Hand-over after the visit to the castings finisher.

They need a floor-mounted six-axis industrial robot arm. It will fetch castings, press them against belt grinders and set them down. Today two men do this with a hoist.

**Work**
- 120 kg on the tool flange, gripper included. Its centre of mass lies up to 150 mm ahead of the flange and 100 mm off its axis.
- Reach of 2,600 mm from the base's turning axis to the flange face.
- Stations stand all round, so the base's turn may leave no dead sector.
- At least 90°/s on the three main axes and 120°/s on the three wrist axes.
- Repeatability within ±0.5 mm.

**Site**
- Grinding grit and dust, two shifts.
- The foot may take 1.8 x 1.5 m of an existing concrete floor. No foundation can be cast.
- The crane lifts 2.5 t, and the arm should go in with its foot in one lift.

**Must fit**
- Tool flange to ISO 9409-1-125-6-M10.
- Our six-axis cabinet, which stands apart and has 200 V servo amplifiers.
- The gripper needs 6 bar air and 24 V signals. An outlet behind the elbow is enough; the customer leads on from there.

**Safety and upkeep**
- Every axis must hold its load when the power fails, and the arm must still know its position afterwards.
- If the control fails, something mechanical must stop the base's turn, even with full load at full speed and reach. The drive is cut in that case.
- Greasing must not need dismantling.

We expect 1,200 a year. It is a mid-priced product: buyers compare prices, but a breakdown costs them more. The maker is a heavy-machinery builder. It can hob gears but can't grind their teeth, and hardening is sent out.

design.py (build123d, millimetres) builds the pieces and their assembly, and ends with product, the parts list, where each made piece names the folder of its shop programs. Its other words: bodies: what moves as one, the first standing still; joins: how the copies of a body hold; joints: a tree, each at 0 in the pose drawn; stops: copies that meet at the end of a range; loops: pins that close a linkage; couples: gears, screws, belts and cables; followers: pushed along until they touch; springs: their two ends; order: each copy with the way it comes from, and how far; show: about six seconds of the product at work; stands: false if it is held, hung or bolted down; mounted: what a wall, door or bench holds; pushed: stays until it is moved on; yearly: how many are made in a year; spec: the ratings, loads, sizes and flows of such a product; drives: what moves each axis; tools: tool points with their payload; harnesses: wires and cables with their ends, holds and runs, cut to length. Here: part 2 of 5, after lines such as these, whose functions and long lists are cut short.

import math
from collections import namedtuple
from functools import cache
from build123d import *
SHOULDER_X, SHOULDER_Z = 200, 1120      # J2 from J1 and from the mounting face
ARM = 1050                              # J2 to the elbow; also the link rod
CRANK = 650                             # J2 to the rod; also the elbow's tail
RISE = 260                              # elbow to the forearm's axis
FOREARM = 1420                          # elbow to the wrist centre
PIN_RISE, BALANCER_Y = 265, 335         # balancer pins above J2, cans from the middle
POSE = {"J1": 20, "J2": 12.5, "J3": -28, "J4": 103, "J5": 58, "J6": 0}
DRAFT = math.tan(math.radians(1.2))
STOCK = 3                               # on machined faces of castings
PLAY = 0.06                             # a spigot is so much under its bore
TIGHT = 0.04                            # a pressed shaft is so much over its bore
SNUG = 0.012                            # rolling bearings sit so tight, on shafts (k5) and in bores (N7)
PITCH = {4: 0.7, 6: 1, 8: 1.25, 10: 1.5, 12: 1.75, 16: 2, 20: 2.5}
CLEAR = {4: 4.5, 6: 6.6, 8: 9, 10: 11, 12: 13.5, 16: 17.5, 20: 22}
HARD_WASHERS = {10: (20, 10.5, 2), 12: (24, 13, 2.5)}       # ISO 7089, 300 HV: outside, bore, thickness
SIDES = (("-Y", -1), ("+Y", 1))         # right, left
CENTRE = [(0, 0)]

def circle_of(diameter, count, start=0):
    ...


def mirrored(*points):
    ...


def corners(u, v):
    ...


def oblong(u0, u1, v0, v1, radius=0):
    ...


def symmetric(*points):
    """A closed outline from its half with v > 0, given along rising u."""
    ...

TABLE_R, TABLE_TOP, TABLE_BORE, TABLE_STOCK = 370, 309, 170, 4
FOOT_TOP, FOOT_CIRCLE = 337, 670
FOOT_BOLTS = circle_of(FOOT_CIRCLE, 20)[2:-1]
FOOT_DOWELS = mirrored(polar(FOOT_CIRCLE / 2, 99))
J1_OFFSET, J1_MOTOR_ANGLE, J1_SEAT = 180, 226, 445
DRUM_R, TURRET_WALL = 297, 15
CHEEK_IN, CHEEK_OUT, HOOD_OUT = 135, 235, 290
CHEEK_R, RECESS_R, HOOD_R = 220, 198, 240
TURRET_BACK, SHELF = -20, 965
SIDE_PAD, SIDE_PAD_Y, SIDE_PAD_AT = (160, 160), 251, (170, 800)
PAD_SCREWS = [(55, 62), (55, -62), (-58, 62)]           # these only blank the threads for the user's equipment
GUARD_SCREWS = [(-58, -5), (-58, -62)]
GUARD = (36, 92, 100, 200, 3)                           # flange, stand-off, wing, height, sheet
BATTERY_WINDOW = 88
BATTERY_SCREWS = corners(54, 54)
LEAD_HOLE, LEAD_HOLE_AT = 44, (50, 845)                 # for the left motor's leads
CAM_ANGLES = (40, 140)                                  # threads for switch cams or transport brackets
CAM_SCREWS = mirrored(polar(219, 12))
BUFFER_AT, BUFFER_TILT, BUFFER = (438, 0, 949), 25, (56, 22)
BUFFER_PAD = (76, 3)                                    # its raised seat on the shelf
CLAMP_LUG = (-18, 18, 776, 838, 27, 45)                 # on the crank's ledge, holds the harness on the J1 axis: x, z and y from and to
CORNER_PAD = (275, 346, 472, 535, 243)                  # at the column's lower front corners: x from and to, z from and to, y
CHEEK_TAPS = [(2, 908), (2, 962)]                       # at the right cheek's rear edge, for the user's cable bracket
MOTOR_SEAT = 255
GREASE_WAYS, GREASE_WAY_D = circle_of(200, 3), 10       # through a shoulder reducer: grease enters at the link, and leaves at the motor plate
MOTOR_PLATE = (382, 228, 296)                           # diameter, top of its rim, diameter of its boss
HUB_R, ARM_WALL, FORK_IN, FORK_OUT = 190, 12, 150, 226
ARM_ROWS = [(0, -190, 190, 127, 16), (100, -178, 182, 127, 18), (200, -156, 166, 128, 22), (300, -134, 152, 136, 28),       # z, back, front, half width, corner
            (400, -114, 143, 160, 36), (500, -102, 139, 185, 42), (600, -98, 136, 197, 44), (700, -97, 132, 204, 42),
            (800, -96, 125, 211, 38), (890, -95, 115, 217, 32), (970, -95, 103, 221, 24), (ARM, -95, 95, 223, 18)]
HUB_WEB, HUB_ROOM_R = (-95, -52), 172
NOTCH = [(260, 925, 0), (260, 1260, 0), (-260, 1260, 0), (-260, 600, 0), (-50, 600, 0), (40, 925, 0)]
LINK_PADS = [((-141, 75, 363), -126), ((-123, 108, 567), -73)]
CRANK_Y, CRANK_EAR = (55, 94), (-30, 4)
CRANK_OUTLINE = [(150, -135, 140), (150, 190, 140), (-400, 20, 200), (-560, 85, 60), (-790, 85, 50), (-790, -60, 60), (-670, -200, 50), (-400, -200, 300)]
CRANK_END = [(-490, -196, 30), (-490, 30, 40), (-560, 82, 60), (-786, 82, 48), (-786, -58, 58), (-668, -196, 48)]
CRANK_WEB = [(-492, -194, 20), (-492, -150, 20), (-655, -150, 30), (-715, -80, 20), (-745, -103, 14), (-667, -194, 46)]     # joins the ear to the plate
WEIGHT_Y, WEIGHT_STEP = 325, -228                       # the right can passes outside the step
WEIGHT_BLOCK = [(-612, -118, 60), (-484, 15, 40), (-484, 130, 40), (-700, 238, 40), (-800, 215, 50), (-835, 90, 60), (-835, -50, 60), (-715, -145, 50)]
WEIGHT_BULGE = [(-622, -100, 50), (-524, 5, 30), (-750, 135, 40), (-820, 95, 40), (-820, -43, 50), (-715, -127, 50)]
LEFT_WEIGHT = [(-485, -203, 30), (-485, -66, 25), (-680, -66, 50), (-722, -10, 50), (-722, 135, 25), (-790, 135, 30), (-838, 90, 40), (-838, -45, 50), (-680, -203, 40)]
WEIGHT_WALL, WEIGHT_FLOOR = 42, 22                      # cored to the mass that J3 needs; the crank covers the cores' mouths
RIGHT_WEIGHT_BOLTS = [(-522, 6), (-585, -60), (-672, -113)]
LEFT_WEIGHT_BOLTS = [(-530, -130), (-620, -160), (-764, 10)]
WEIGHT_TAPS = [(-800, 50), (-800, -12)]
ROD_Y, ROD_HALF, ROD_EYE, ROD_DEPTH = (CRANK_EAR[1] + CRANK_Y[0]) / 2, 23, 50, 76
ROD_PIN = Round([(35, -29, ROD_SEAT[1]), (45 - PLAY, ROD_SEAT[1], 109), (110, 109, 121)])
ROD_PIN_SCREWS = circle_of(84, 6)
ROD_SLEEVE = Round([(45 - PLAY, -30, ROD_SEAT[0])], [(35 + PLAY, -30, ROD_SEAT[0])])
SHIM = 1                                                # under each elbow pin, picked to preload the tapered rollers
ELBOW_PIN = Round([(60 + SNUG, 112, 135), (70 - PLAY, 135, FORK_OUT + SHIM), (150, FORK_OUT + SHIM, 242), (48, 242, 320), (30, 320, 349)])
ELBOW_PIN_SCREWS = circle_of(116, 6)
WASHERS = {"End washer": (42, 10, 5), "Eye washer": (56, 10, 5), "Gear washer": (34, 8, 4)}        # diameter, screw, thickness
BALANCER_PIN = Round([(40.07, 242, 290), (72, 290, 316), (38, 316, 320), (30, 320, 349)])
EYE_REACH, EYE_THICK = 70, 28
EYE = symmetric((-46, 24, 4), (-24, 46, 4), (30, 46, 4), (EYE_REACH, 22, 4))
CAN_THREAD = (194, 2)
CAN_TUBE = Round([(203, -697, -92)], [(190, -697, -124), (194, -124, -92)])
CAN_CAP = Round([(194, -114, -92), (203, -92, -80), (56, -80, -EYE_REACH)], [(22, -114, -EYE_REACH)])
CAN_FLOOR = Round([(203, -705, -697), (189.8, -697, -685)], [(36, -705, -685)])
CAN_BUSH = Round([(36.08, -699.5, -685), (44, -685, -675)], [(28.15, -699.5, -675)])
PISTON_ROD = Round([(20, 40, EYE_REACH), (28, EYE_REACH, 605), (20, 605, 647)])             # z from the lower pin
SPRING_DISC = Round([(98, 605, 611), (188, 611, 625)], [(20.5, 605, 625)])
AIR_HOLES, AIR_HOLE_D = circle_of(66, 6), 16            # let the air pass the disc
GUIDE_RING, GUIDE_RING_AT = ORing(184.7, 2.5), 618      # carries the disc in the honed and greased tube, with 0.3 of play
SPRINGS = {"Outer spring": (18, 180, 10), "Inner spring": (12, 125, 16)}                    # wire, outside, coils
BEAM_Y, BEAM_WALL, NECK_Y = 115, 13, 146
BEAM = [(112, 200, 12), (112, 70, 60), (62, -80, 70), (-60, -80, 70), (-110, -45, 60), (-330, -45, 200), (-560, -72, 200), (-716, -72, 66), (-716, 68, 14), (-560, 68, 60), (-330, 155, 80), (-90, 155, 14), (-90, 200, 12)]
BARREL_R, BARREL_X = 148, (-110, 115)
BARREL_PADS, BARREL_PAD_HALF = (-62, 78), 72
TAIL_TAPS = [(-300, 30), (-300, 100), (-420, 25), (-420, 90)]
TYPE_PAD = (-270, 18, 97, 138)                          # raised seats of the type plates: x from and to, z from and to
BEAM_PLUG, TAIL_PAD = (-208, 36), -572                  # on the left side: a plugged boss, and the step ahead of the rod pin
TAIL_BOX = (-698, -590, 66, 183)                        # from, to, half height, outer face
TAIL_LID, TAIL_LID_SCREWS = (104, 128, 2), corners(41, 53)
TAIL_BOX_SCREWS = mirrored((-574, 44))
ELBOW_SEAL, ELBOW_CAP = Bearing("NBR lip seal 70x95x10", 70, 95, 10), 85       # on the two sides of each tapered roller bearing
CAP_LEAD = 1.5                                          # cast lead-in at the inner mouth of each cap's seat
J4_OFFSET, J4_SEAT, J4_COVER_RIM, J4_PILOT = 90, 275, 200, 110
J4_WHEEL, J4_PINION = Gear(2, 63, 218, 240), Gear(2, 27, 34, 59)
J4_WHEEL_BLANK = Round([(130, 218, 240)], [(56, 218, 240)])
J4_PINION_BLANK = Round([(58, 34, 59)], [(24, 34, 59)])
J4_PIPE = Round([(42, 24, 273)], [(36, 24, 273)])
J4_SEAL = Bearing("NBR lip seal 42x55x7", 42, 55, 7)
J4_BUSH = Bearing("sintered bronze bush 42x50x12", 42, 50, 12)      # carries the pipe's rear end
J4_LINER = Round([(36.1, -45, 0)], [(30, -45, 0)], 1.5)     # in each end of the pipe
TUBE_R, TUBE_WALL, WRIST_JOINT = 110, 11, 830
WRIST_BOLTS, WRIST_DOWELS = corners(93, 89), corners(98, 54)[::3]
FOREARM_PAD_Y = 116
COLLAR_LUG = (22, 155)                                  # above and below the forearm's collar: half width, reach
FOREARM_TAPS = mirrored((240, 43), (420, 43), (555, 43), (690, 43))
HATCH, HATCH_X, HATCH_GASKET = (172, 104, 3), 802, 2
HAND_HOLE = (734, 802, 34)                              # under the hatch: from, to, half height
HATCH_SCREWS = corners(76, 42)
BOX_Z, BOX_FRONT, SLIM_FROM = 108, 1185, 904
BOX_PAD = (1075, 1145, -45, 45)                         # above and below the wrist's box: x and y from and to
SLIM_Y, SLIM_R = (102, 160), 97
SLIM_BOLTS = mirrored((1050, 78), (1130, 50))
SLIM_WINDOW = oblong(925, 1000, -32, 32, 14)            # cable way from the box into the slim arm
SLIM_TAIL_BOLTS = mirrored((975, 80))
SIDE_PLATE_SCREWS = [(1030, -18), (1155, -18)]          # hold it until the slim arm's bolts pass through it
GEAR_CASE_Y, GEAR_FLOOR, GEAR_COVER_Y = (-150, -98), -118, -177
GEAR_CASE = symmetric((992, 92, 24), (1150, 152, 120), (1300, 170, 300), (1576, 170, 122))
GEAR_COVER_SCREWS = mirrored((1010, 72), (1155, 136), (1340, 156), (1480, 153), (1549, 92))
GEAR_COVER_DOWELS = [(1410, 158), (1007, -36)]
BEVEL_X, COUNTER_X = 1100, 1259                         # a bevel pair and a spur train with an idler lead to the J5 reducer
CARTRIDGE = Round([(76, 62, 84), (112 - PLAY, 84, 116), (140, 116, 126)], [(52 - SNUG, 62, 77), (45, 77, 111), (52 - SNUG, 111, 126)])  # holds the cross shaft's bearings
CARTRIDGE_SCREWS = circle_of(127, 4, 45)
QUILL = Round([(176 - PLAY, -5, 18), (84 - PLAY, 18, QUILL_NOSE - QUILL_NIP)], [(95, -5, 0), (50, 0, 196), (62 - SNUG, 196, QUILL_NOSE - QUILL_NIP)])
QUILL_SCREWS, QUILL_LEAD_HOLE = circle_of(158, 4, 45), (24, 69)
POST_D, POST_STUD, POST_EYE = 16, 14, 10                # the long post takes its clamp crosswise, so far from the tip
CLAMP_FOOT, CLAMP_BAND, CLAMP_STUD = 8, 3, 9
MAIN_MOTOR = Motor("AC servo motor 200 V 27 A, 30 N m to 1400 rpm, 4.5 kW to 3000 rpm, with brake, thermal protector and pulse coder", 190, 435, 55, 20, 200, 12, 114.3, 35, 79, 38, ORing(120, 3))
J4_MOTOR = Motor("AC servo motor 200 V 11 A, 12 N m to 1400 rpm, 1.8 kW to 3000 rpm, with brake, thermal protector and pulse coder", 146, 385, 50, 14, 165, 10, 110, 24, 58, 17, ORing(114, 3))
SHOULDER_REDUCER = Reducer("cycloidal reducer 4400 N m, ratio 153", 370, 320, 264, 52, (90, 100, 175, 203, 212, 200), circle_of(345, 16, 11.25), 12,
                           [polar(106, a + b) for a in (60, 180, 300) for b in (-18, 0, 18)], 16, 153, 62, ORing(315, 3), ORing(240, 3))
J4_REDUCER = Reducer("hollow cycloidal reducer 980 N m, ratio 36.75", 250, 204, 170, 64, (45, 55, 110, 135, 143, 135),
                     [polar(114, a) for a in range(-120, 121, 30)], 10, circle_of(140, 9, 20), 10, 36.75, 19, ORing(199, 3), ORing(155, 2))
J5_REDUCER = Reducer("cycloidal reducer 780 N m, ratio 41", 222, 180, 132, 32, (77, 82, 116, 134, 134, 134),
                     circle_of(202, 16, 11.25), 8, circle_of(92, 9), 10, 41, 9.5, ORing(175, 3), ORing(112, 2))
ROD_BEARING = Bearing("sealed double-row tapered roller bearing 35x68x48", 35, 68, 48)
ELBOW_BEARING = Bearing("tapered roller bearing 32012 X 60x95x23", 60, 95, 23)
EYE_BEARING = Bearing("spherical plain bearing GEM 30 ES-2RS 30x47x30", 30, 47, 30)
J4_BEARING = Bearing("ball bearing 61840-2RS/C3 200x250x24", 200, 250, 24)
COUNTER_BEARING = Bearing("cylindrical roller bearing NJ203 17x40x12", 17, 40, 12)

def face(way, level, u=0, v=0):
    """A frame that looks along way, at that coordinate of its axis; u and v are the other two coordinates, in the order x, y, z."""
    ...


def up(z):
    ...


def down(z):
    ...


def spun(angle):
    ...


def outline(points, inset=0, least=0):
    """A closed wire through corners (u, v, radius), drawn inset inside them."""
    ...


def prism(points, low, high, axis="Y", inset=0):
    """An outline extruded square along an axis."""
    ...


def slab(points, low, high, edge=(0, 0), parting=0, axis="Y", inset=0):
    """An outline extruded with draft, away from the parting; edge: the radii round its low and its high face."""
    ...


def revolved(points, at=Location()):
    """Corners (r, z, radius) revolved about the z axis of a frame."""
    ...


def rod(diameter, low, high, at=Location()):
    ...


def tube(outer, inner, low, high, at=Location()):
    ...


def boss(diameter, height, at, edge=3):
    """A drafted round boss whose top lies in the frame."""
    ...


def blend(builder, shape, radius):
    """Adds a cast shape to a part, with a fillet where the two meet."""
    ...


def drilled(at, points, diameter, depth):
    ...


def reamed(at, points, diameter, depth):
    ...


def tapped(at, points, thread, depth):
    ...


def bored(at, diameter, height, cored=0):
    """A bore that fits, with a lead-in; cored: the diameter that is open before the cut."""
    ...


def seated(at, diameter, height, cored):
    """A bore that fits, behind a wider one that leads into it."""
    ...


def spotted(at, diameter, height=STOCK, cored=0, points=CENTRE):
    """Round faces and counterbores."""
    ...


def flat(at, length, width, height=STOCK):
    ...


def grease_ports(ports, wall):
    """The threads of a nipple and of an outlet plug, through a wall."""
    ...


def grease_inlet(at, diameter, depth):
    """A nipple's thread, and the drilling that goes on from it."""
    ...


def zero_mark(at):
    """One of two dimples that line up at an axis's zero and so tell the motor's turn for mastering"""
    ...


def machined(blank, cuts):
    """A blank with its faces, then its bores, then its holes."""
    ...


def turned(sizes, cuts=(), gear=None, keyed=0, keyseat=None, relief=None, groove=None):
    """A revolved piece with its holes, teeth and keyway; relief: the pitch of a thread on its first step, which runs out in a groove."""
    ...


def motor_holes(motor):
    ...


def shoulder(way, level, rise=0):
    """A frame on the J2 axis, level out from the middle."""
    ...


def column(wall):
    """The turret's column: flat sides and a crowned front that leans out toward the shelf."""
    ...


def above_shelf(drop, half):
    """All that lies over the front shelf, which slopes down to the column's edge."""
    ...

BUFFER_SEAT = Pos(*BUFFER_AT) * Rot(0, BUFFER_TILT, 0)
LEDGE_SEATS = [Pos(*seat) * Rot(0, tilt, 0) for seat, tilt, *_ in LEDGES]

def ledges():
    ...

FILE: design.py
@cache
def turret_skin():
    front = column(0) - above_shelf(BUFFER_PAD[1], 300)
    front = front.fillet(8, [e for e in front.edges() if e.center().X > BUFFER_AT[0] + 20 and e.center().Z > 900 and e.length > 300])
    with BuildPart() as turret:
        add(revolved([(0, FOOT_TOP - 1), (DRUM_R, FOOT_TOP - 1), (DRUM_R - 3, 470, 300), (222, 860), (0, 860)], spun(180)))
        add([front, boss(BUFFER_PAD[0], 10, BUFFER_SEAT, 2)])
        add(prism([(-320, 375), (-168, 375, 40), (TURRET_BACK, 570, 40), (TURRET_BACK, 1100), (-320, 1100)], -320, 320), mode=Mode.SUBTRACT)
        add(revolved([(0, TABLE_TOP - STOCK), (TABLE_R, TABLE_TOP - STOCK), (TABLE_R, FOOT_TOP, 6), (DRUM_R + 4, FOOT_TOP, 14), (DRUM_R - 6, FOOT_TOP + 30), (0, FOOT_TOP + 30)], spun(180)))
        for way, s in SIDES:
            low, high = sorted((s * CHEEK_IN, s * (CHEEK_OUT + 1)))
            back, nose, top = SHOULDER_X - CHEEK_R - 1, SHOULDER_X + CHEEK_R - 1, SHOULDER_Z + CHEEK_R
            cheek = prism([(back, 890, 14), (nose - 45, 890, 30), (nose, 990, 150), (nose, top, CHEEK_R), (back, top, CHEEK_R)], low, high)
            add(cheek.fillet(10, [e for f in cheek.faces().filter_by(Axis.Y) for e in f.edges()]))
            hood = revolved([(150, 195), (CHEEK_R - 6, 195), (HOOD_R, 228, 12), (HOOD_R - 1, HOOD_OUT + STOCK, 4), (150, HOOD_OUT + STOCK)], shoulder(way, 0) * spun(90 * s))
            add(hood & prism([(s * 190, SHOULDER_Z - 20), (s * 240, SHOULDER_Z + 45, 30), (s * 300, SHOULDER_Z + 62), (s * 300, 1500), (s * 190, 1500)], -100, 500, "X"))
            lug = [(SHOULDER_X - 105, SHOULDER_Z + 195, 0), (SHOULDER_X + 105, SHOULDER_Z + 195, 0), (SHOULDER_X + 52, SHOULDER_Z + 240, 30),
                   (SHOULDER_X + 42, SHOULDER_Z + 311, 40), (SHOULDER_X - 42, SHOULDER_Z + 311, 40), (SHOULDER_X - 52, SHOULDER_Z + 240, 30)]
            add(prism(lug, *sorted((s * 238, s * (HOOD_OUT + STOCK)))))
            x, z = SIDE_PAD_AT
            blend(turret, slab(oblong(x - SIDE_PAD[0] / 2, x + SIDE_PAD[0] / 2, z - SIDE_PAD[1] / 2, z + SIDE_PAD[1] / 2, 14), *sorted((s * 225, s * SIDE_PAD_Y)), (4, 4)), 5)
        add(slab(oblong(SHOULDER_X - 28, SHOULDER_X + 28, SHOULDER_Z + 205, SHOULDER_Z + 296, 12), CHEEK_IN + 4, 240, (5, 0), 240))       # block for an optional overtravel switch
        add(prism(oblong(SHOULDER_X - 11, SHOULDER_X + 11, SHOULDER_Z + 232, SHOULDER_Z + 284, 6), CHEEK_IN, CHEEK_IN + 20), mode=Mode.SUBTRACT)
        for way, s in SIDES:
            add(slab(oblong(*CORNER_PAD[:4], 8), *sorted((s * 190, s * CORNER_PAD[4])), (3, 3)))
        add(ledges())
        add(rod(26, 950, 1060, spun(J1_MOTOR_ANGLE) * Pos(J1_OFFSET, 0) * Pos(*motor_holes(MAIN_MOTOR)[1])), mode=Mode.SUBTRACT)       # way for the driver to a screw of the J1 motor
    return turret.part


@cache
def turret_room():
    with BuildPart() as room:
        add(column(TURRET_WALL) - above_shelf(TURRET_WALL + 4, 300))
        for way, s in SIDES:
            add(rod(2 * RECESS_R + 2 * TURRET_WALL, CHEEK_IN, 300, shoulder(way, 0)), mode=Mode.SUBTRACT)
        add(revolved([(0, TABLE_TOP - 30), (DRUM_R - TURRET_WALL, TABLE_TOP - 30), (DRUM_R - TURRET_WALL - 2, 470, 280), (207, 860), (0, 860)], spun(180)))
        add(prism([(-100, 880), (SHOULDER_X + 150, 880), (SHOULDER_X + 150, 1000), (-100, 1000)], -CHEEK_IN, CHEEK_IN))
        add(ledges(), mode=Mode.SUBTRACT)
        for way, s in SIDES:
            seat = SHOULDER_REDUCER.levels[2] + STOCK
            add(revolved([(0, 100), (157, 100), (157, seat), (RECESS_R, seat, 3), (RECESS_R + 2, 330), (0, 330)], shoulder(way, 0)))
        add(rod(LEAD_HOLE, 0, 90, face("+Y", 190, *LEAD_HOLE_AT)))
        add(prism(oblong(-60, 78, 610, 886, 16), -300, -150))       # way out for the right motors' leads
        x, z = SIDE_PAD_AT
        add(prism(oblong(x - BATTERY_WINDOW / 2, x + BATTERY_WINDOW / 2, z - BATTERY_WINDOW / 2, z + BATTERY_WINDOW / 2, 12), 190, 290))
    return room.part


RIGHT_PAD, LEFT_PAD = face("-Y", -SIDE_PAD_Y, *SIDE_PAD_AT), face("+Y", SIDE_PAD_Y, *SIDE_PAD_AT)
TURRET_CLAMP = face("-Y", CLAMP_LUG[4], 0, CLAMP_LUG[3] - 18) * spun(90)
LEAD_CLAMP = LEDGE_SEATS[1] * face("+X", 32, 0, -22)       # keeps the left motor's leads under the crank
TURRET_CUTS = (
    spotted(down(TABLE_TOP), 2 * TABLE_R + 10, cored=2 * (DRUM_R - TURRET_WALL) - 10)
    + drilled(down(TABLE_TOP), FOOT_BOLTS, CLEAR[16], FOOT_TOP - TABLE_TOP)
    + reamed(down(TABLE_TOP), FOOT_DOWELS, 12, FOOT_TOP - TABLE_TOP + 1)
    + tapped(BUFFER_SEAT, CENTRE, 12, 26)
    + [cut for seat in LEDGE_SEATS for cut in tapped(seat, CENTRE, 12, 22)]
    + [cut for way, s in SIDES for cut in zero_mark(face("+X", SHOULDER_X + CHEEK_R - 1, s * (CHEEK_IN + 14), SHOULDER_Z))]
    + tapped(RIGHT_PAD, PAD_SCREWS + GUARD_SCREWS, 10, 18)
    + tapped(LEFT_PAD, BATTERY_SCREWS, 6, 14)
    + tapped(face("-Y", -CHEEK_OUT - 1), CHEEK_TAPS, 10, 20)
    + [cut for seat in (TURRET_CLAMP, LEAD_CLAMP) for cut in tapped(seat, CENTRE, 8, CLAMP_STUD + 3)]
    + [cut for angle in CAM_ANGLES for cut in tapped(shoulder("-Y", HOOD_OUT) * spun(angle), CAM_SCREWS, 10, 20)]
    + [cut for angle in CAM_ANGLES for cut in tapped(shoulder("+Y", HOOD_OUT) * spun(-angle), CAM_SCREWS, 10, 20)]
    + [cut for way, s in SIDES for cut in (
        flat(shoulder(way, HOOD_OUT, 185), 500, 280)
        + spotted(shoulder(way, SHOULDER_REDUCER.levels[2]), 380, cored=310)
        + bored(shoulder(way, CHEEK_IN - 1), SHOULDER_REDUCER.body, SHOULDER_REDUCER.levels[2] - CHEEK_IN + 1, 314)
        + bored(shoulder(way, 241, PIN_RISE), 40, HOOD_OUT - 241)
        + tapped(shoulder(way, SHOULDER_REDUCER.levels[2]), SHOULDER_REDUCER.case_holes, 12, 28))])


def make_turret():
    return machined(turret_skin() - turret_room(), TURRET_CUTS)


MOTOR_PLATE_ROOF = 222                                  # leaves the motor's threads blind
MOTOR_PLATE_SEAT = MOTOR_PLATE[1] - 2                   # spot faces under the sixteen screws
SHOULDER_PORTS = circle_of(228, 2)                      # outlet and drain


def motor_plate_skin():
    diameter, rim, hub = MOTOR_PLATE
    low, top = SHOULDER_REDUCER.levels[3] - STOCK, MOTOR_SEAT + STOCK
    return revolved([(diameter / 2 - 0.7, low), (diameter / 2, rim), (hub / 2 + 1, rim, 4), (hub / 2, top, 8), (54.5, top), (53.5, rim), (53.7, MOTOR_PLATE_ROOF), (128, MOTOR_PLATE_ROOF, 6), (132, low)])


MOTOR_PLATE_CUTS = (
    spotted(down(SHOULDER_REDUCER.levels[3]), MOTOR_PLATE[0] + 10, cored=255)
    + bored(down(214), SHOULDER_REDUCER.body, 214 - SHOULDER_REDUCER.levels[3], 255)
    + spotted(up(MOTOR_SEAT), MOTOR_PLATE[2] + 6, cored=100)
    + bored(up(MOTOR_PLATE_ROOF - 1), MAIN_MOTOR.pilot, MOTOR_SEAT - MOTOR_PLATE_ROOF + 1, 106)
    + spotted(up(MOTOR_PLATE_SEAT), 22, 2, points=SHOULDER_REDUCER.case_holes)
    + drilled(up(MOTOR_PLATE_SEAT), SHOULDER_REDUCER.case_holes, CLEAR[12], 27)
    + tapped(up(MOTOR_SEAT), motor_holes(MAIN_MOTOR), 12, 23)
    + tapped(up(MOTOR_SEAT), SHOULDER_PORTS, 12, MOTOR_SEAT - MOTOR_PLATE_ROOF + 4))


def make_motor_plate():
    return machined(motor_plate_skin(), MOTOR_PLATE_CUTS)


GUARD_X, GUARD_TOP, GUARD_BEND = -76, 12, 3
GUARD_WING_HOLES = [(-120, -20), (-120, -175)]


def make_motor_guard():
    """A Z of sheet that shields the J1 motor's plugs, in the frame of the right pad."""
    flange, stand, wing, height, sheet = GUARD
    x, r = GUARD_X, GUARD_BEND
    section = [(x + flange, 0), (x + flange, sheet), (x, sheet, r), (x, stand, r + sheet), (x - wing, stand), (x - wing, stand - sheet),
               (x - sheet, stand - sheet, r), (x - sheet, 0, r + sheet)]
    with BuildPart() as guard:
        add(prism(section, GUARD_TOP - height, GUARD_TOP))
        with Locations(GUARD_SCREWS + GUARD_WING_HOLES):
            Hole(CLEAR[10] / 2)
    return guard.part


# ================================================================ lower arm
def arm_loft(wall):
    return Solid.make_loft([up(z) * outline([(back + DRAFT * y, -y, r), (front - DRAFT * y, -y, r), (front, 0), (front - DRAFT * y, y, r), (back + DRAFT * y, y, r), (back, 0)], wall, 5)
                            for z, back, front, y, r in ARM_ROWS])


def arm_end(row, turn):
    """Half a barrel about y that carries a row's section round."""
    z, _, radius, y, r = row
    half = Face(outline([(0, -y), (radius - DRAFT * y, -y, r), (radius, 0), (radius - DRAFT * y, y, r), (0, y)]))
    return up(z) * Solid.revolve(half, 180, Axis((0, 0, 0), (0, turn, 0)))


@cache
def lower_arm_skin():
    with BuildPart() as arm:
        add([arm_loft(0), arm_end(ARM_ROWS[0], 1), arm_end(ARM_ROWS[-1], -1)])
        blend(arm, slab([(115, 90, 16), (186, 160, 24), (200, 285, 18), (115, 337, 16)], -48, 48, (12, 12)), 6)       # meets the buffer just past the end of J2
        for (x, y, z), tilt in LINK_PADS:
            add(Pos(x, 0, z) * Rot(0, tilt, 0) * slab(oblong(-30, 30, -66, 0, 4), 0, y + 30, parting=0))
        for way, s in SIDES:
            add(boss(154, 20, face(way, s * (FORK_OUT + STOCK), 0, ARM), 1))
    return arm.part


LINK_SEATS = [Pos(x, 0, z) * Rot(0, tilt, 0) * Rot(-math.degrees(math.atan(DRAFT)), 0, 0) * Pos(0, y) for (x, y, z), tilt in LINK_PADS]
ARM_POSTS = (face("+Y", HUB_WEB[1], -64, 134), face("-X", 106, 21, 700))


@cache
def lower_arm_room():
    hub = face("+Y", 0)
    notch = prism(NOTCH, -FORK_IN, FORK_IN)
    with BuildPart() as room:
        add(arm_loft(ARM_WALL) & prism(oblong(-300, 300, 60, ARM - 30), -300, 300))
        add(rod(2 * HUB_R - 12, -200, HUB_WEB[1], hub), mode=Mode.SUBTRACT)
        for way, s in SIDES:
            add(rod(172, 178, 260, face(way, 0, 0, ARM)), mode=Mode.SUBTRACT)
            add(revolved([(0, 100), (76, 100), (76, 178, 8), (32, 178), (32, 270), (0, 270)], face(way, 0, 0, ARM)))
        add(notch.fillet(35, [e for f in notch.faces().filter_by(Axis.Y) for e in f.edges() if e.center().Z < 930 and abs(e.center().X) < 250]))
        add(revolved([(0, HUB_WEB[1]), (50, HUB_WEB[1], 6), (52, CRANK_Y[0] - 6, 3), (62, CRANK_Y[0] - 6, 3), (64, HUB_WEB[1], 8), (HUB_ROOM_R, HUB_WEB[1], 8), (HUB_ROOM_R, 170), (0, 170)], hub * spun(90)))
        swing = prism([(230, -62), (0, 0), (0, HUB_ROOM_R - 2), (-185, 420), (-230, 420), (-230, -230), (230, -230)], 0, 170)      # the crank's room
        add(swing.fillet(16, swing.edges().sort_by_distance((115, 0, -31))[:1]) - rod(140, -1, 171, hub))
        add(boss(32, 20, ARM_POSTS[1]), mode=Mode.SUBTRACT)
        add(revolved([(0, -HUB_WEB[0]), (166, -HUB_WEB[0], 4), (168, 170), (0, 170)], face("-Y", 0)))
    return room.part


J2_NIPPLE = face("-Y", -70) * spun(240) * face("+X", HUB_R - 1.4)
LOWER_ARM_CUTS = (
    bored(face("-Y", -SHOULDER_REDUCER.levels[0]), SHOULDER_REDUCER.carrier, 5)
    + tapped(face("-Y", -SHOULDER_REDUCER.levels[0]), SHOULDER_REDUCER.carrier_holes, 16, 23)
    + [cut for post in ARM_POSTS for cut in tapped(post, CENTRE, 10, POST_STUD + 3)]
    + [cut for seat in LINK_SEATS for cut in tapped(seat, CENTRE, 12, 20)]
    + zero_mark(face("+X", HUB_R - 2, -105))
    + grease_inlet(J2_NIPPLE, 8, 90) + drilled(face("-Y", -SHOULDER_REDUCER.levels[0]), GREASE_WAYS[2:], GREASE_WAY_D, 22)
    + [cut for way, s in SIDES for cut in (
        spotted(face(way, s * FORK_OUT, 0, ARM), 164, cored=60)
        + bored(face(way, s * 177, 0, ARM), 70, FORK_OUT - 177, 64)
        + tapped(face(way, s * FORK_OUT, 0, ARM), ELBOW_PIN_SCREWS, 10, 24))])


def make_lower_arm():
    return machined(lower_arm_skin() - lower_arm_room(), LOWER_ARM_CUTS)


def end_thread(sizes, thread=10, low=False):
    return tapped(down(sizes.outer[0][1]) if low else up(sizes.outer[-1][2]), CENTRE, thread, 2.4 * thread)


ELBOW_NIPPLE = face("-X", -ELBOW_PIN.outer[3][0] / 2, 0, 270)        # its grease goes down the pin, through the rollers and out under the seal's lip
ELBOW_PIN_CUTS = (drilled(up(242), ELBOW_PIN_SCREWS, CLEAR[10], 17) + end_thread(ELBOW_PIN)
                  + drilled(down(ELBOW_PIN.outer[0][1]), CENTRE, 14, 161) + grease_inlet(ELBOW_NIPPLE, 5, 20))


def shim(outside, bore, holes, screw, thickness=SHIM):
    with BuildPart() as ring:
        with BuildSketch():
            Circle(outside / 2)
            Circle(bore / 2, mode=Mode.SUBTRACT)
            with Locations(holes):
                Circle(CLEAR[screw] / 2, mode=Mode.SUBTRACT)
        extrude(amount=thickness)
    return ring.part


def make_elbow_shim():
    return shim(ELBOW_PIN.outer[2][0], 71, ELBOW_PIN_SCREWS, 10)


def make_elbow_pin():
    return turned(ELBOW_PIN, ELBOW_PIN_CUTS)


# ================================================================ crank, counterweights and link rod
@cache
def crank_skin():
    parting = CRANK_Y[0]
    with BuildPart() as crank:
        add(slab(CRANK_OUTLINE, *CRANK_Y, (0, 4), parting))
        add(slab(CRANK_END, CRANK_EAR[0] - STOCK, CRANK_EAR[1], (3, 3), parting))
        blend(crank, prism(CRANK_WEB, CRANK_EAR[1] - 5, parting + 5, inset=4), 3)
        add(boss(112, 25, face("+Y", ROD_PIN.outer[2][1] + STOCK, -CRANK), 2))
    return crank.part


def rod_pin_seat(at):
    """The bores and threads for a rod pin; at looks along +y from the middle plane."""
    seat = ROD_PIN.outer[2][1]
    return (spotted(at * up(seat), 116, 10) + bored(at * up(CRANK_Y[0] - 1), 45, seat - CRANK_Y[0] + 1)
            + bored(at * down(CRANK_EAR[1] + 1), 45, CRANK_EAR[1] + 1 - CRANK_EAR[0]) + tapped(at * up(seat), ROD_PIN_SCREWS, 8, 18))


WEIGHT_SEAT, RIGHT_BOLT_SEAT, LEFT_BOLT_SEAT = CRANK_Y[1] - STOCK, -13, 305
J3_NIPPLE = face("+Y", 72) * Pos(*GREASE_WAYS[1]) * spun(83) * face("+X", 71.2)       # on the crank's lower edge
CRANK_CUTS = (
    bored(face("+Y", SHOULDER_REDUCER.levels[0]), SHOULDER_REDUCER.carrier, 4)
    + tapped(face("+Y", SHOULDER_REDUCER.levels[0]), SHOULDER_REDUCER.carrier_holes, 16, 23)
    + zero_mark(face("+X", CRANK_OUTLINE[0][0], sum(CRANK_Y) / 2))
    + grease_inlet(J3_NIPPLE, 8, 71) + drilled(face("+Y", SHOULDER_REDUCER.levels[0]), GREASE_WAYS[1:2], GREASE_WAY_D, 20)
    + flat(face("-Y", CRANK_EAR[0], -640, -57), 320, 300)
    + flat(face("+Y", WEIGHT_SEAT, -640, -137), 330, 154) + flat(face("+Y", WEIGHT_SEAT, -758, 0), 96, 200)
    + rod_pin_seat(face("+Y", 0, -CRANK))
    + [cut for x, z in RIGHT_WEIGHT_BOLTS for cut in spotted(face("+Y", RIGHT_BOLT_SEAT, x, z), 28, CRANK_Y[1] - RIGHT_BOLT_SEAT)]
    + drilled(face("-Y", CRANK_EAR[0]), RIGHT_WEIGHT_BOLTS, CLEAR[16], 18)
    + [cut for x, z in LEFT_WEIGHT_BOLTS for cut in tapped(face("+Y", WEIGHT_SEAT, x, z), CENTRE, 16, 40)])


def make_crank():
    return machined(crank_skin(), CRANK_CUTS)


@cache
def right_weight_skin():
    seat = CRANK_EAR[0] + STOCK
    with BuildPart() as weight:
        add(slab(WEIGHT_BLOCK, WEIGHT_STEP, seat, (22, 0), seat))
        blend(weight, slab(WEIGHT_BULGE, -WEIGHT_Y, WEIGHT_STEP + 70, (20, 0), seat), 8)
        blend(weight, slab([(-654, -92, 14), (-660, -195, 16), (-700, -195, 16), (-706, -92, 14)], -300, seat, (8, 0), seat), 6)
    return weight.part


@cache
def right_weight_room():
    with BuildPart() as room:
        add(slab([(u, v, 60) for u, v, _ in WEIGHT_BLOCK], WEIGHT_STEP + WEIGHT_WALL, CRANK_EAR[0] - WEIGHT_FLOOR, (10, 10), 10, inset=WEIGHT_WALL - 2))
        add(slab(oblong(-770, -604, -44, 68, 36), -80, 10, parting=10))
        add(slab([(u, v, 56) for u, v, _ in WEIGHT_BULGE], -WEIGHT_Y + WEIGHT_WALL, WEIGHT_STEP + 80, (10, 0), 0, inset=WEIGHT_WALL - 4))
    return room.part


RIGHT_WEIGHT_CUTS = (
    flat(face("+Y", CRANK_EAR[0], -658, 19), 380, 460)
    + [cut for x, z in RIGHT_WEIGHT_BOLTS for cut in tapped(face("+Y", CRANK_EAR[0], x, z), CENTRE, 16, 32)]
    + tapped(face("-Y", -WEIGHT_Y), [(x + 10, z) for x, z in WEIGHT_TAPS], 12, 20))


def make_right_weight():
    return machined(right_weight_skin() - right_weight_room(), RIGHT_WEIGHT_CUTS)


@cache
def left_weight_skin():
    return slab(LEFT_WEIGHT, WEIGHT_SEAT - STOCK, WEIGHT_Y, (0, 14), 0)


@cache
def left_weight_room():
    floor = prism(oblong(-900, -400, -300, 200), 40, WEIGHT_SEAT + WEIGHT_FLOOR) - prism(CRANK_END, 30, 150, inset=10)
    return slab([(u, v, 50) for u, v, _ in LEFT_WEIGHT], 50, WEIGHT_Y - WEIGHT_WALL, (0, 6), 0, inset=WEIGHT_WALL - 8) - floor


LEFT_WEIGHT_CUTS = (
    flat(face("-Y", WEIGHT_SEAT, -660, -34), 380, 360)
    + spotted(face("-Y", CRANK_Y[1] + 1, -CRANK), 180, 4, 110)      # clears the rod pin's boss
    + [cut for x, z in LEFT_WEIGHT_BOLTS for cut in (
        spotted(face("+Y", LEFT_BOLT_SEAT, x, z), 27, WEIGHT_Y - LEFT_BOLT_SEAT)
        + drilled(face("+Y", LEFT_BOLT_SEAT, x, z), CENTRE, CLEAR[16], LEFT_BOLT_SEAT - WEIGHT_SEAT))]
    + [cut for x, z in WEIGHT_TAPS for cut in tapped(face("+Y", WEIGHT_Y, x, z), CENTRE, 12, 20)])


def make_left_weight():
    return machined(left_weight_skin() - left_weight_room(), LEFT_WEIGHT_CUTS)


ROD_TAPS = [(0, 480), (0, 570)]


@cache
def link_rod_skin():
    """An I section between two eyes, drawn about its own middle plane."""
    half = ROD_DEPTH / 2
    with BuildPart() as link:
        add(slab(oblong(-half, half, 0, ARM, 8), -ROD_HALF + 2, ROD_HALF - 2, (4, 4)))
        for way, s in SIDES:
            low, high = sorted((s * 7, s * 30))
            add(slab(oblong(-half + 12, half - 12, 110, ARM - 110, 16), low, high, (5, 5), s * 30), mode=Mode.SUBTRACT)
            for x, z in ROD_TAPS:
                blend(link, boss(28, ROD_HALF, face(way, s * ROD_HALF, x, z)), 4)
        for z in (0, ARM):
            blend(link, revolved([(0, -ROD_HALF - STOCK), (ROD_EYE - 1, -ROD_HALF - STOCK, 3), (ROD_EYE, 0), (ROD_EYE - 1, ROD_HALF + STOCK, 3), (0, ROD_HALF + STOCK)], face("+Y", 0, 0, z)), 8)
            add(revolved([(0, -30), (31, -30), (29, 0), (31, 30), (0, 30)], face("+Y", 0, 0, z)), mode=Mode.SUBTRACT)
    return link.part


LINK_ROD_CUTS = (
    [cut for z in (0, ARM) for way, s in SIDES for cut in spotted(face(way, s * ROD_HALF, 0, z), 2 * ROD_EYE + 6, cored=56)]
    + [cut for z in (0, ARM) for cut in bored(face("-Y", ROD_HALF + 0.5, 0, z), ROD_BEARING.outer - TIGHT, 2 * ROD_HALF + 0.5, 56)]
    + tapped(face("-Y", -ROD_HALF), ROD_TAPS, 8, 2 * ROD_HALF + 3))


def make_link_rod():
    return machined(link_rod_skin(), LINK_ROD_CUTS)


ROD_PIN_CUTS = drilled(up(121), ROD_PIN_SCREWS, CLEAR[8], 13) + end_thread(ROD_PIN, low=True)


def make_rod_pin():
    return turned(ROD_PIN, ROD_PIN_CUTS)


def make_rod_sleeve():
    return turned(ROD_SLEEVE)


def plain_washer(diameter, screw, thickness):
    with BuildPart() as disc:
        with BuildSketch():
            Circle(diameter / 2)
            Circle(CLEAR[screw] / 2, mode=Mode.SUBTRACT)
        extrude(amount=thickness)
    return disc.part


def make_end_washer():
    return plain_washer(*WASHERS["End washer"])


def make_eye_washer():
    return plain_washer(*WASHERS["Eye washer"])


def make_gear_washer():
    return plain_washer(*WASHERS["Gear washer"])

# ================================================================ balancers
def balancer_span(lean):
    """From pin to pin with the lower arm leaning so many degrees."""
    return math.sqrt(ARM ** 2 + PIN_RISE ** 2 - 2 * ARM * PIN_RISE * math.cos(math.radians(lean)))


SPAN = balancer_span(POSE["J2"])
SPRING_FLOOR = CAN_FLOOR.outer[1][2]
SPRING_FITTED = SPRING_DISC.outer[1][1] - SPAN - SPRING_FLOOR
BALANCER_PIN_CUTS = end_thread(BALANCER_PIN)
EYE_NIPPLE = face("-X", EYE[0][0], 0, EYE_THICK / 2)      # feeds the groove and holes of the bearing's outer ring
EYE_CUTS = bored(up(-0.5), EYE_BEARING.outer - TIGHT, EYE_THICK + 0.5) + tapped(face("+X", EYE_REACH, 0, EYE_THICK / 2), CENTRE, 20, 34) + grease_inlet(EYE_NIPPLE, 4, 24)


def make_balancer_pin():
    return turned(BALANCER_PIN, BALANCER_PIN_CUTS)


def eye_blank():
    return prism(EYE, 0, EYE_THICK, "Z")


def make_balancer_eye():
    return machined(eye_blank(), EYE_CUTS)


def make_balancer_tube():
    return turned(CAN_TUBE)


def make_balancer_cap():
    return turned(CAN_CAP, relief=CAN_THREAD[1])


def make_balancer_floor():
    return turned(CAN_FLOOR)


def make_balancer_bush():
    return turned(CAN_BUSH)


def make_balancer_rod():
    return turned(PISTON_ROD, relief=PITCH[20])


SPRING_DISC_CUTS = drilled(up(SPRING_DISC.outer[1][2]), AIR_HOLES, AIR_HOLE_D, 21)


def make_spring_disc():
    return turned(SPRING_DISC, SPRING_DISC_CUTS, groove=(GUIDE_RING, GUIDE_RING_AT))


def coil_spring(wire, outside, _coils):
    # the room that the coils take
    with BuildPart() as spring:
        with BuildSketch():
            Circle(outside / 2)
            Circle(outside / 2 - wire, mode=Mode.SUBTRACT)
        extrude(amount=SPRING_FITTED)
    return spring.part


def make_outer_spring():
    return coil_spring(*SPRINGS["Outer spring"])


def make_inner_spring():
    return coil_spring(*SPRINGS["Inner spring"])


# ================================================================ elbow housing and J4 drive
AHEAD = face("+X", 0, 0, RISE)                          # along the forearm's axis
ASTERN = face("-X", 0, 0, RISE) * spun(-90)             # the other way, with its x up


@cache
def elbow_housing_skin():
    back, front = BARREL_X[0] - STOCK, BARREL_X[1] + STOCK
    with BuildPart() as housing:
        add(revolved([(0, back), (BARREL_R - 4, back, 16), (BARREL_R, front, 8), (0, front)], AHEAD * spun(-90)))
        add(slab(BEAM, -BEAM_Y, BEAM_Y, (8, 8)))
        for x in BARREL_PADS:
            blend(housing, slab(oblong(x - 19, x + 19, RISE + 100, RISE + 160, 7), -BARREL_PAD_HALF - 8, BARREL_PAD_HALF + 8, (3, 3)), 5)
            add(slab(oblong(x - 17, x + 17, RISE - BARREL_PAD_HALF - 17, RISE + BARREL_PAD_HALF + 17, 15), -BARREL_R - 1, BARREL_R + 1, (3, 3)))
        add(boss(38, 12, face("+Y", BEAM_Y + 7, *BEAM_PLUG)))
        add(slab([(TAIL_PAD, -69, 4), (TAIL_PAD, 65, 4), (-713, 65, 12), (-713, -69, 63)], 105, BEAM_Y + 3, (0, 2)))
        add(slab(oblong(-35, 51, RISE - 60, RISE + 60, 10), -BARREL_R - 3, -120, (3, 0)))
        for way, s in SIDES:
            add(boss(136, 41, face(way, s * (NECK_Y + STOCK))))
            add(slab(oblong(*TYPE_PAD, 4), *sorted((s * 105, s * (BEAM_Y + 3))), (1, 1)))
            for (x, low), (_, high) in (TAIL_TAPS[:2], TAIL_TAPS[2:]):
                add(slab(oblong(x - 14, x + 14, low - 14, high + 14, 13), *sorted((s * 105, s * (BEAM_Y + 5))), (2, 2)))
    return housing.part


@cache
def elbow_housing_room():
    inner = BEAM_Y - BEAM_WALL
    trough = [(96, 88, 10), (48, -66, 20), (30, -66), (30, -130), (-135, -130), (-135, -31, 6), (-350, -33, 6), (-350, -130), (-760, -130), (-760, 54),
              (-545, 54, 6), (-545, 230), (BARREL_X[0] - STOCK, 230), (BARREL_X[0] - STOCK, 88, 10)]
    with BuildPart() as room:
        add(prism(trough, -inner, inner))
        for low, high in (CRANK_EAR, (CRANK_Y[0], BEAM_Y)):     # the ears that carry the rod's pin
            add(prism([(-706, 70), (-706, -58, 56), (-594, -58, 56), (-594, 70)], low, high), mode=Mode.SUBTRACT)
        add(rod(84, 60, 160, face("-Y", 0, -CRANK)))
        add(rod(38, -70, 160, face("+Y", 0, -CRANK)))
        add(rod(ELBOW_CAP - 2 * STOCK, -180, 180, face("+Y", 0)))
        for way, s in SIDES:
            add(revolved([(0, 0), (ELBOW_CAP / 2 + CAP_LEAD, 0), (0, ELBOW_CAP / 2 + CAP_LEAD)], face(way, s * inner)))
        add(prism(oblong(-66, 66, -50, 55, 18), 20, 150, "X"))      # window in the neck
        add(revolved([(0, -160), (99, -160), (99, -80), (131, -80, 10), (133, 70, 10), (117, 70), (117, 85), (122, 85), (122, 160), (0, 160)], AHEAD))
    return room.part


J4_INLET_X = -28                                        # with J4 at zero, the forearm's nipple lies under a plug in the barrel's top
BARREL_PLUG = face("+Z", RISE + BARREL_R - 2.5, J4_INLET_X)
J4_BEARING_AT, J4_BEARING_FLOAT = 88, 1                 # its outer ring slides in a G7 seat, so that the reducer alone places the forearm
ELBOW_CUTS = (
    spotted(AHEAD * up(BARREL_X[1]), 2 * BARREL_R + 4, cored=236)
    + bored(AHEAD * up(J4_BEARING_AT - J4_BEARING_FLOAT), J4_BEARING.outer + 0.03, BARREL_X[1] - J4_BEARING_AT + J4_BEARING_FLOAT, 244)
    + spotted(ASTERN * up(-BARREL_X[0]), J4_REDUCER.flange + 4, cored=192)
    + bored(ASTERN * up(79), J4_REDUCER.body, -BARREL_X[0] - 79, 198)
    + tapped(ASTERN * up(-BARREL_X[0]), J4_REDUCER.case_holes, 10, 23)
    + rod_pin_seat(face("+Y", 0, -CRANK))
    + tapped(face("-Y", -BEAM_Y), TAIL_BOX_SCREWS, 8, BEAM_WALL + 3)
    + tapped(BARREL_PLUG, CENTRE, 20, 20) + tapped(face("+Y", BEAM_Y + 7, *BEAM_PLUG), CENTRE, 20, 26)
    + zero_mark(face("-Y", -BARREL_R, BARREL_X[1] - 11, RISE))
    + tapped(face("-Y", -BARREL_R - 3, 8, RISE), corners(28, 45), 8, 12)
    + [cut for x in BARREL_PADS for cut in tapped(face("+Z", RISE + 159, x), mirrored((0, 60)), 10, 16)]
    + [cut for way, s in SIDES for cut in (
        spotted(face(way, s * NECK_Y), 146, cored=76)
        + bored(face(way, s * ELBOW_PIN.outer[0][1]), ELBOW_BEARING.outer - TIGHT, NECK_Y - ELBOW_PIN.outer[0][1], ELBOW_CAP - 2 * STOCK)
        + seated(face(way, s * (ELBOW_PIN.outer[0][1] - 11)), ELBOW_CAP, 11, ELBOW_CAP - 2 * STOCK)
        + [c for x, z in TAIL_TAPS for c in tapped(face(way, s * (BEAM_Y + 5), x, z), CENTRE, 10, BEAM_WALL + 8)]
        + [c for x in BARREL_PADS for c in tapped(face(way, s * (BARREL_R + 1), x, RISE), mirrored((0, BARREL_PAD_HALF)), 10, 16)])])


def make_elbow_housing():
    return machined(elbow_housing_skin() - elbow_housing_room(), ELBOW_CUTS)


@cache
def tail_cover_skin():
    back, front, half, out = TAIL_BOX
    with BuildPart() as cover:
        add(slab(oblong(back, front, -half, half, 8), -out, STOCK - BEAM_Y))
        add(slab(oblong(front - 20, front + 30, -half + 4, half - 4, 8), -BEAM_Y - 7, STOCK - BEAM_Y, (2, 0)))
    return cover.part


@cache
def tail_cover_room():
    back, front, half, out = TAIL_BOX
    with BuildPart() as room:
        add(slab(oblong(back + 6, front - 6, -half + 6, half - 6, 8), -out + 6, 20 - BEAM_Y, (2, 0), STOCK - BEAM_Y))
        add(slab(oblong(back + 16, front - 16, -half + 16, half - 16, 20), -out - 20, -out + 8, parting=-out + 8))
    return room.part


# The hand's air and its socket come out of the cover's back
HAND_PORTS = [Pos(TAIL_BOX[0], STOCK - BEAM_Y) * spun(math.degrees(math.atan(DRAFT))) * face("-X", 0, -26, z) for z in (-13, 13)]
TAIL_LID_AT = face("-Y", -TAIL_BOX[3], sum(TAIL_BOX[:2]) / 2)
TAIL_COVER_CUTS = (flat(face("+Y", -BEAM_Y, TAIL_BOX[0] + 70), 156, 146) + drilled(face("-Y", -BEAM_Y - 7), TAIL_BOX_SCREWS, CLEAR[8], 8)
                   + [cut for port in HAND_PORTS for cut in tapped(port, CENTRE, 12, 10)] + tapped(TAIL_LID_AT, TAIL_LID_SCREWS, 4, 8))


def make_tail_cover():
    return machined(tail_cover_skin() - tail_cover_room(), TAIL_COVER_CUTS)


def make_tail_lid():
    return cover_plate(*TAIL_LID, TAIL_LID_SCREWS, 4)


J4_ROOF = J4_SEAT - 28                                  # leaves the motor's threads blind
J4_PORTS = [Pos(48, y, J4_SEAT) for y in (25, -25)]     # inlet for the spur pair, and the outlet for all of J4
J4_WASHER_SEAT, J4_BUSH_AT = J4_COVER_RIM - HARD_WASHERS[10][2], J4_ROOF + 5
J4_SNOUT = symmetric((-J4_OFFSET - 74, 74, 16), (-30, 74, 40), (0, 84, 60), (84, 84, 72))


@cache
def j4_cover_skin():
    low = J4_REDUCER.levels[3] - STOCK
    with BuildPart() as cover:
        add(revolved([(0, low), (128, low), (126, J4_COVER_RIM, 3), (101, J4_COVER_RIM, 3), (94, J4_COVER_RIM + 16, 10), (0, J4_COVER_RIM + 16)]))
        blend(cover, slab(J4_SNOUT, low, J4_SEAT + STOCK, (0, 5), low, "Z"), 3)
    return cover.part


@cache
def j4_cover_room():
    with BuildPart() as room:
        add(revolved([(0, 100), (98, 100), (98, J4_COVER_RIM - 12, 14), (70, J4_COVER_RIM + 2), (70, J4_ROOF, 6), (23, J4_ROOF), (23, 310), (0, 310)]))
        add(slab(oblong(-J4_OFFSET - 58, -20, -58, 58, 24), 150, J4_ROOF, (6, 6), 150, "Z"))
        add(rod(J4_MOTOR.pilot - 2 * STOCK, 240, 310, Pos(-J4_OFFSET, 0)))
    return room.part


J4_COVER_CUTS = (
    flat(down(J4_REDUCER.levels[3]) * Pos(-18, 0), 310, 270)
    + bored(down(145), J4_REDUCER.body, 145 - J4_REDUCER.levels[3], 196)
    + flat(Pos(-40, 0, J4_SEAT), 270, 190)
    + bored(Pos(-J4_OFFSET, 0, J4_ROOF - 1), J4_MOTOR.pilot, J4_SEAT - J4_ROOF + 1, J4_MOTOR.pilot - 2 * STOCK)
    + bored(up(J4_SEAT - 11), J4_SEAL.outer, 11, 46)
    + seated(up(J4_BUSH_AT), J4_BUSH.outer - TIGHT, J4_BUSH.width, 46)
    + spotted(up(J4_WASHER_SEAT), 22, J4_COVER_RIM - J4_WASHER_SEAT, points=J4_REDUCER.case_holes)
    + drilled(up(J4_WASHER_SEAT), J4_REDUCER.case_holes, CLEAR[10], 67)
    + tapped(Pos(-J4_OFFSET, 0, J4_SEAT), motor_holes(J4_MOTOR), 10, 19)
    + grease_ports(J4_PORTS, J4_SEAT - J4_ROOF))


def make_j4_cover():
    return machined(j4_cover_skin() - j4_cover_room(), J4_COVER_CUTS)


def make_j4_wheel():
    return turned(J4_WHEEL_BLANK, gear=J4_WHEEL, keyed=56)


def make_j4_pinion():
    return turned(J4_PINION_BLANK, gear=J4_PINION, keyed=J4_MOTOR.shaft)


def make_j4_pipe():
    return turned(J4_PIPE)


def make_j4_liner():
    return turned(J4_LINER)


# ================================================================ forearm
ALONG = face("+X", 0)
JOURNAL_END = -J4_REDUCER.levels[0]
NECK_ROWS = [(640, 110, 110, 109.5), (690, 110, 108, 102), (740, 111, 104, 92), (780, 112, 100, 82), (815, 112, 99, 80)]       # x, half width, half height, corner


def forearm_neck(wall):
    """Where the round tube squares up to meet the wrist."""
    return Solid.make_loft([face("+X", x) * outline(oblong(-y, y, -z, z, r), wall) for x, y, z, r in NECK_ROWS])


def forearm_tube(wall, start):
    x, y, z, r = NECK_ROWS[0]
    return prism(oblong(-y, y, -z, z, r), start, x, "X", wall)


@cache
def forearm_skin():
    journal = J4_BEARING.bore / 2
    with BuildPart() as forearm:
        add([forearm_tube(0, 150), forearm_neck(0)])
        add(revolved([(0, JOURNAL_END - STOCK), (82, JOURNAL_END - STOCK, 2), (82, 0, 40), (92, 78, 6), (journal + STOCK, 84), (journal + STOCK, 109), (110, 109), (110, 119), (146, 119, 3),
                      (146, 146, 12), (124, 152, 14), (TUBE_R + 4, 195, 100), (TUBE_R - 2, 240), (0, 240)], ALONG * spun(-45)))
        add(prism(oblong(-113, 113, -BOX_Z, BOX_Z, 22), WRIST_JOINT - 22, WRIST_JOINT + STOCK, "X"))
        add(slab(oblong(405, 570, -55, 55, 10), 80, FOREARM_PAD_Y, (0, 3)))
        add(slab(oblong(712, WRIST_JOINT - 2, -55, 55, 10), 80, FOREARM_PAD_Y, (0, 2)))
        for x, z in FOREARM_TAPS[:2] + FOREARM_TAPS[-2:]:
            add(boss(26, 25, face("+Y", FOREARM_PAD_Y, x, z)))
        x, z = FOREARM_TAPS[0]
        add(slab(oblong(x - 11, x + 11, -z, z, 4), 92, FOREARM_PAD_Y - 2, (0, 2)))      # rib between the rear bosses
        add(slab(oblong(122, 146, -COLLAR_LUG[1], COLLAR_LUG[1], 6), -COLLAR_LUG[0], COLLAR_LUG[0], (4, 4)))
    return forearm.part


@cache
def forearm_room():
    x, y, z, r = NECK_ROWS[-1]
    with BuildPart() as room:
        add([forearm_tube(TUBE_WALL, 190), forearm_neck(TUBE_WALL)])
        add(revolved([(0, -90), (18, -90), (18, -20), (56, -20, 10), (68, 10, 20), (78, 90, 30), (96, 150, 30), (96, 200), (0, 200)], ALONG))
        add(rod(168, x - 5, WRIST_JOINT + 50, ALONG))
        add(prism(oblong(*HAND_HOLE[:2], -HAND_HOLE[2], HAND_HOLE[2], 14), 60, 150))
    return room.part


J4_NIPPLE = face("+Z", 82, J4_INLET_X)                  # feeds the far side of the reducer
FOREARM_CUTS = (
    spotted(face("-X", JOURNAL_END), J4_REDUCER.carrier, cored=36)
    + bored(face("-X", JOURNAL_END + 5), J4_PILOT, 5, 36)
    + bored(face("-X", -J4_PIPE.outer[0][1]), 42 + PLAY, -J4_PIPE.outer[0][1] - 5 - JOURNAL_END, 36)
    + tapped(face("-X", JOURNAL_END), J4_REDUCER.carrier_holes, 10, 23)
    + flat(face("+X", WRIST_JOINT), 250, 240)
    + bored(face("+X", WRIST_JOINT - 16), 176, 16, 168)
    + reamed(face("+X", WRIST_JOINT), WRIST_DOWELS, 12, 16)
    + grease_inlet(J4_NIPPLE, 5, 53) + drilled(face("-X", JOURNAL_END + 5, 0, 28), CENTRE, 6.6, J4_INLET_X - JOURNAL_END - 1)
    + zero_mark(face("-Y", -146, 127))
    + drilled(face("+X", WRIST_JOINT), WRIST_BOLTS, CLEAR[12], 22)
    + tapped(face("+Y", FOREARM_PAD_Y), FOREARM_TAPS, 10, 14)
    + tapped(face("+Y", FOREARM_PAD_Y, HATCH_X), HATCH_SCREWS[2:], 6, 13))
JOURNAL = (face("-X", J4_BEARING_AT + J4_BEARING.width), J4_BEARING.bore + TIGHT / 2, 34)      # its shoulder, diameter and length


def journal_stock(at, diameter, length):
    """What is milled from round a cast journal, down to its shoulder."""
    return tube(diameter + 40, diameter, 0, length, at)


def make_forearm():
    return machined(forearm_skin() - forearm_room() - journal_stock(*JOURNAL), FOREARM_CUTS)


def cover_plate(length, width, thickness, holes, screw):
    with BuildPart() as plate:
        with BuildSketch():
            RectangleRounded(length, width, 8)
            with Locations(holes):
                Circle(CLEAR[screw] / 2, mode=Mode.SUBTRACT)
        extrude(amount=thickness)
    return plate.part


def make_wrist_hatch():
    return cover_plate(*HATCH, HATCH_SCREWS, 6)


def make_hatch_gasket():
    start, end, half = HAND_HOLE
    with BuildPart() as gasket:
        add(cover_plate(*HATCH[:2], HATCH_GASKET, HATCH_SCREWS, 6))
        add(prism(oblong(start - HATCH_X, end - HATCH_X, -half, half, 14), 0, HATCH_GASKET, "Z"), mode=Mode.SUBTRACT)
    return gasket.part


# ================================================================ wrist
def gear_side(x, level=0):
    """A frame on a shaft of the J5 train, looking out of the gear case."""
    return face("-Y", -level, x)


GEAR_ROOM = symmetric((1022, 62, 30), (1130, 92, 60), (1200, 147, 110), (1567, 147, 146))


@cache
def wrist_housing_skin():
    parting = GEAR_CASE_Y[1]
    plan = [(WRIST_JOINT - STOCK, -120), (BOX_FRONT, -120), (BOX_FRONT - 4, SLIM_Y[0] + STOCK), (SLIM_FROM - 2, SLIM_Y[0] + STOCK), (SLIM_FROM - 2, 120), (WRIST_JOINT - STOCK, 120)]
    with BuildPart() as housing:
        add(prism(plan, -120, 120, "Z") & prism(oblong(-113, 113, -BOX_Z, BOX_Z, 22), 800, 1200, "X"))
        add(prism(oblong(BOX_FRONT - 40, 1200, -120, 120), parting - 4, 120) - prism(oblong(800, BOX_FRONT + 1, -BOX_Z - 1, BOX_Z + 1, 24), -130, 130), mode=Mode.SUBTRACT)
        add(slab(oblong(*BOX_PAD, 8), -BOX_Z - 3, BOX_Z + 3, (2, 2), axis="Z"))
        swell = prism([(860, -80), (860, -108), (935, -146, 60), (1020, -146), (1020, -80)], -BOX_Z + 2, BOX_Z - 2, "Z")
        blend(housing, swell.fillet(20, [e for f in swell.faces().filter_by(Axis.Z) for e in f.edges() if e.center().Y < -115 and e.bounding_box().size.X > 1]), 8)
        add(slab(GEAR_CASE, GEAR_CASE_Y[0] - STOCK, parting, (0, 6), parting - 8))
        add(slab(oblong(WRIST_JOINT + 2, 892, -55, 55, 10), 100, FOREARM_PAD_Y, (0, 2)))
    return housing.part


@cache
def wrist_housing_room():
    rear = [(866, -98, 10), (935, -128, 20), (975, -128, 10), (975, -84, 6), (1005, -84, 10), (1005, 90, 10), (866, 90, 10)]
    with BuildPart() as room:
        add(prism(rear, -BOX_Z + 14, BOX_Z - 14, "Z"))
        add(prism(oblong(1022, BOX_FRONT - 12, -84, 81, 12), -BOX_Z + 14, BOX_Z - 14, "Z"))     # bevel chamber
        add(prism(oblong(-84, 84, -46, 46, 45), WRIST_JOINT - 50, 880, "X"))
        add([rod(138, WRIST_JOINT - 40, 875, ALONG), rod(78, 990, 1030, ALONG)])
        add(rod(106, 70, 130, gear_side(BEVEL_X)))
        add(prism(SLIM_WINDOW, 80, 150))
        add(slab(GEAR_ROOM, -190, GEAR_FLOOR, (0, 2), -190, inset=-1.5))
        add(rod(J5_REDUCER.body - 2 * STOCK, 60, 130, gear_side(FOREARM)))
        for x, z in SLIM_TAIL_BOLTS:
            add(prism(oblong(x - 11, x + 11, *sorted((z - math.copysign(10, z), 1.2 * z)), 6), 82, 95), mode=Mode.SUBTRACT)
    return room.part


WRIST_NIPPLE = gear_side(955, 146)
GREASE_WAY = WRIST_NIPPLE * up(-9.5) * Rot(0, 85, 0) * up(68)     # drilled from the gear case, past the cables' room
BEVEL_NIPPLE = face("+X", BOX_FRONT - 2, 0, 60)         # its grease fills the bevel chamber and goes on through the cartridge to the cover's outlets
QUILL_SEAT, CARTRIDGE_SEAT = WRIST_JOINT + QUILL.outer[0][2] + SHIM, CARTRIDGE.outer[2][1] - SHIM       # on shims, picked to set the bevel pair
WRIST_CUTS = (
    flat(face("-X", WRIST_JOINT), 250, 240)
    + bored(face("-X", QUILL_SEAT), 176, QUILL_SEAT - WRIST_JOINT, 134)
    + bored(face("-X", 1023), 84, 18, 78)
    + tapped(face("-X", WRIST_JOINT), WRIST_BOLTS, 12, 28.5)
    + [cut for y, z in WRIST_DOWELS for cut in reamed(face("-X", WRIST_JOINT, y, z), CENTRE, 12, 17)]
    + tapped(face("-X", QUILL_SEAT), QUILL_SCREWS, 6, 16)
    + flat(gear_side(1280, -GEAR_CASE_Y[0]), 610, 360)
    + spotted(gear_side(BEVEL_X, CARTRIDGE_SEAT), 142, cored=100) + bored(gear_side(BEVEL_X, 83), 112, CARTRIDGE_SEAT - 83, 106)
    + bored(gear_side(COUNTER_X, 104), COUNTER_BEARING.outer - SNUG, 14) + spotted(gear_side(COUNTER_X, 103), 32, 15)
    + spotted(gear_side(FOREARM, J5_REDUCER.levels[2]), J5_REDUCER.flange + 4, 2, 170)
    + bored(gear_side(FOREARM, 97), J5_REDUCER.body, J5_REDUCER.levels[2] - 97, J5_REDUCER.body - 2 * STOCK)
    + tapped(gear_side(FOREARM, J5_REDUCER.levels[2]), J5_REDUCER.case_holes, 8, 21)
    + tapped(gear_side(BEVEL_X, CARTRIDGE_SEAT), CARTRIDGE_SCREWS, 6, 16)
    + tapped(gear_side(0, -GEAR_CASE_Y[0]), GEAR_COVER_SCREWS, 6, 16)
    + reamed(gear_side(0, -GEAR_CASE_Y[0]), GEAR_COVER_DOWELS, 6, 9)
    + drilled(GREASE_WAY, CENTRE, 6.6, 68) + tapped(WRIST_NIPPLE, CENTRE, 10, 8.5)
    + tapped(BEVEL_NIPPLE, CENTRE, 10, 14)
    + flat(face("+Y", SLIM_Y[0], SLIM_FROM + 148), 300, 250)
    + tapped(face("+Y", SLIM_Y[0]), SLIM_BOLTS, 10, 24) + tapped(face("+Y", SLIM_Y[0]), SLIM_TAIL_BOLTS, 6, 13)
    + [cut for x, z in SIDE_PLATE_SCREWS for cut in tapped(face("+Y", SLIM_Y[0], x, z), CENTRE, 6, 15)]
    + tapped(face("+Y", FOREARM_PAD_Y, HATCH_X), HATCH_SCREWS[:2], 6, 13))


def make_wrist_housing():
    return machined(wrist_housing_skin() - wrist_housing_room(), WRIST_CUTS)


COVER_BEARING_AT, COVER_SCREW_SEAT = 161, 163


@cache
def gear_cover_skin():
    rim = GEAR_CASE_Y[0] + STOCK
    with BuildPart() as cover:
        add(Solid.make_loft([face("-Y", y) * outline(GEAR_CASE, inset, 6) for y, inset in ((rim, 0.8), (-166, 1.4), (GEAR_COVER_Y, 17))], True))
    return cover.part


@cache
def gear_cover_room():
    with BuildPart() as room:
        add(slab(GEAR_ROOM, -164, -120, (2, 0), GEAR_CASE_Y[0] + STOCK))
        add(boss(58, 8, face("+Y", STOCK - COVER_BEARING_AT, COUNTER_X), 1), mode=Mode.SUBTRACT)
    return room.part
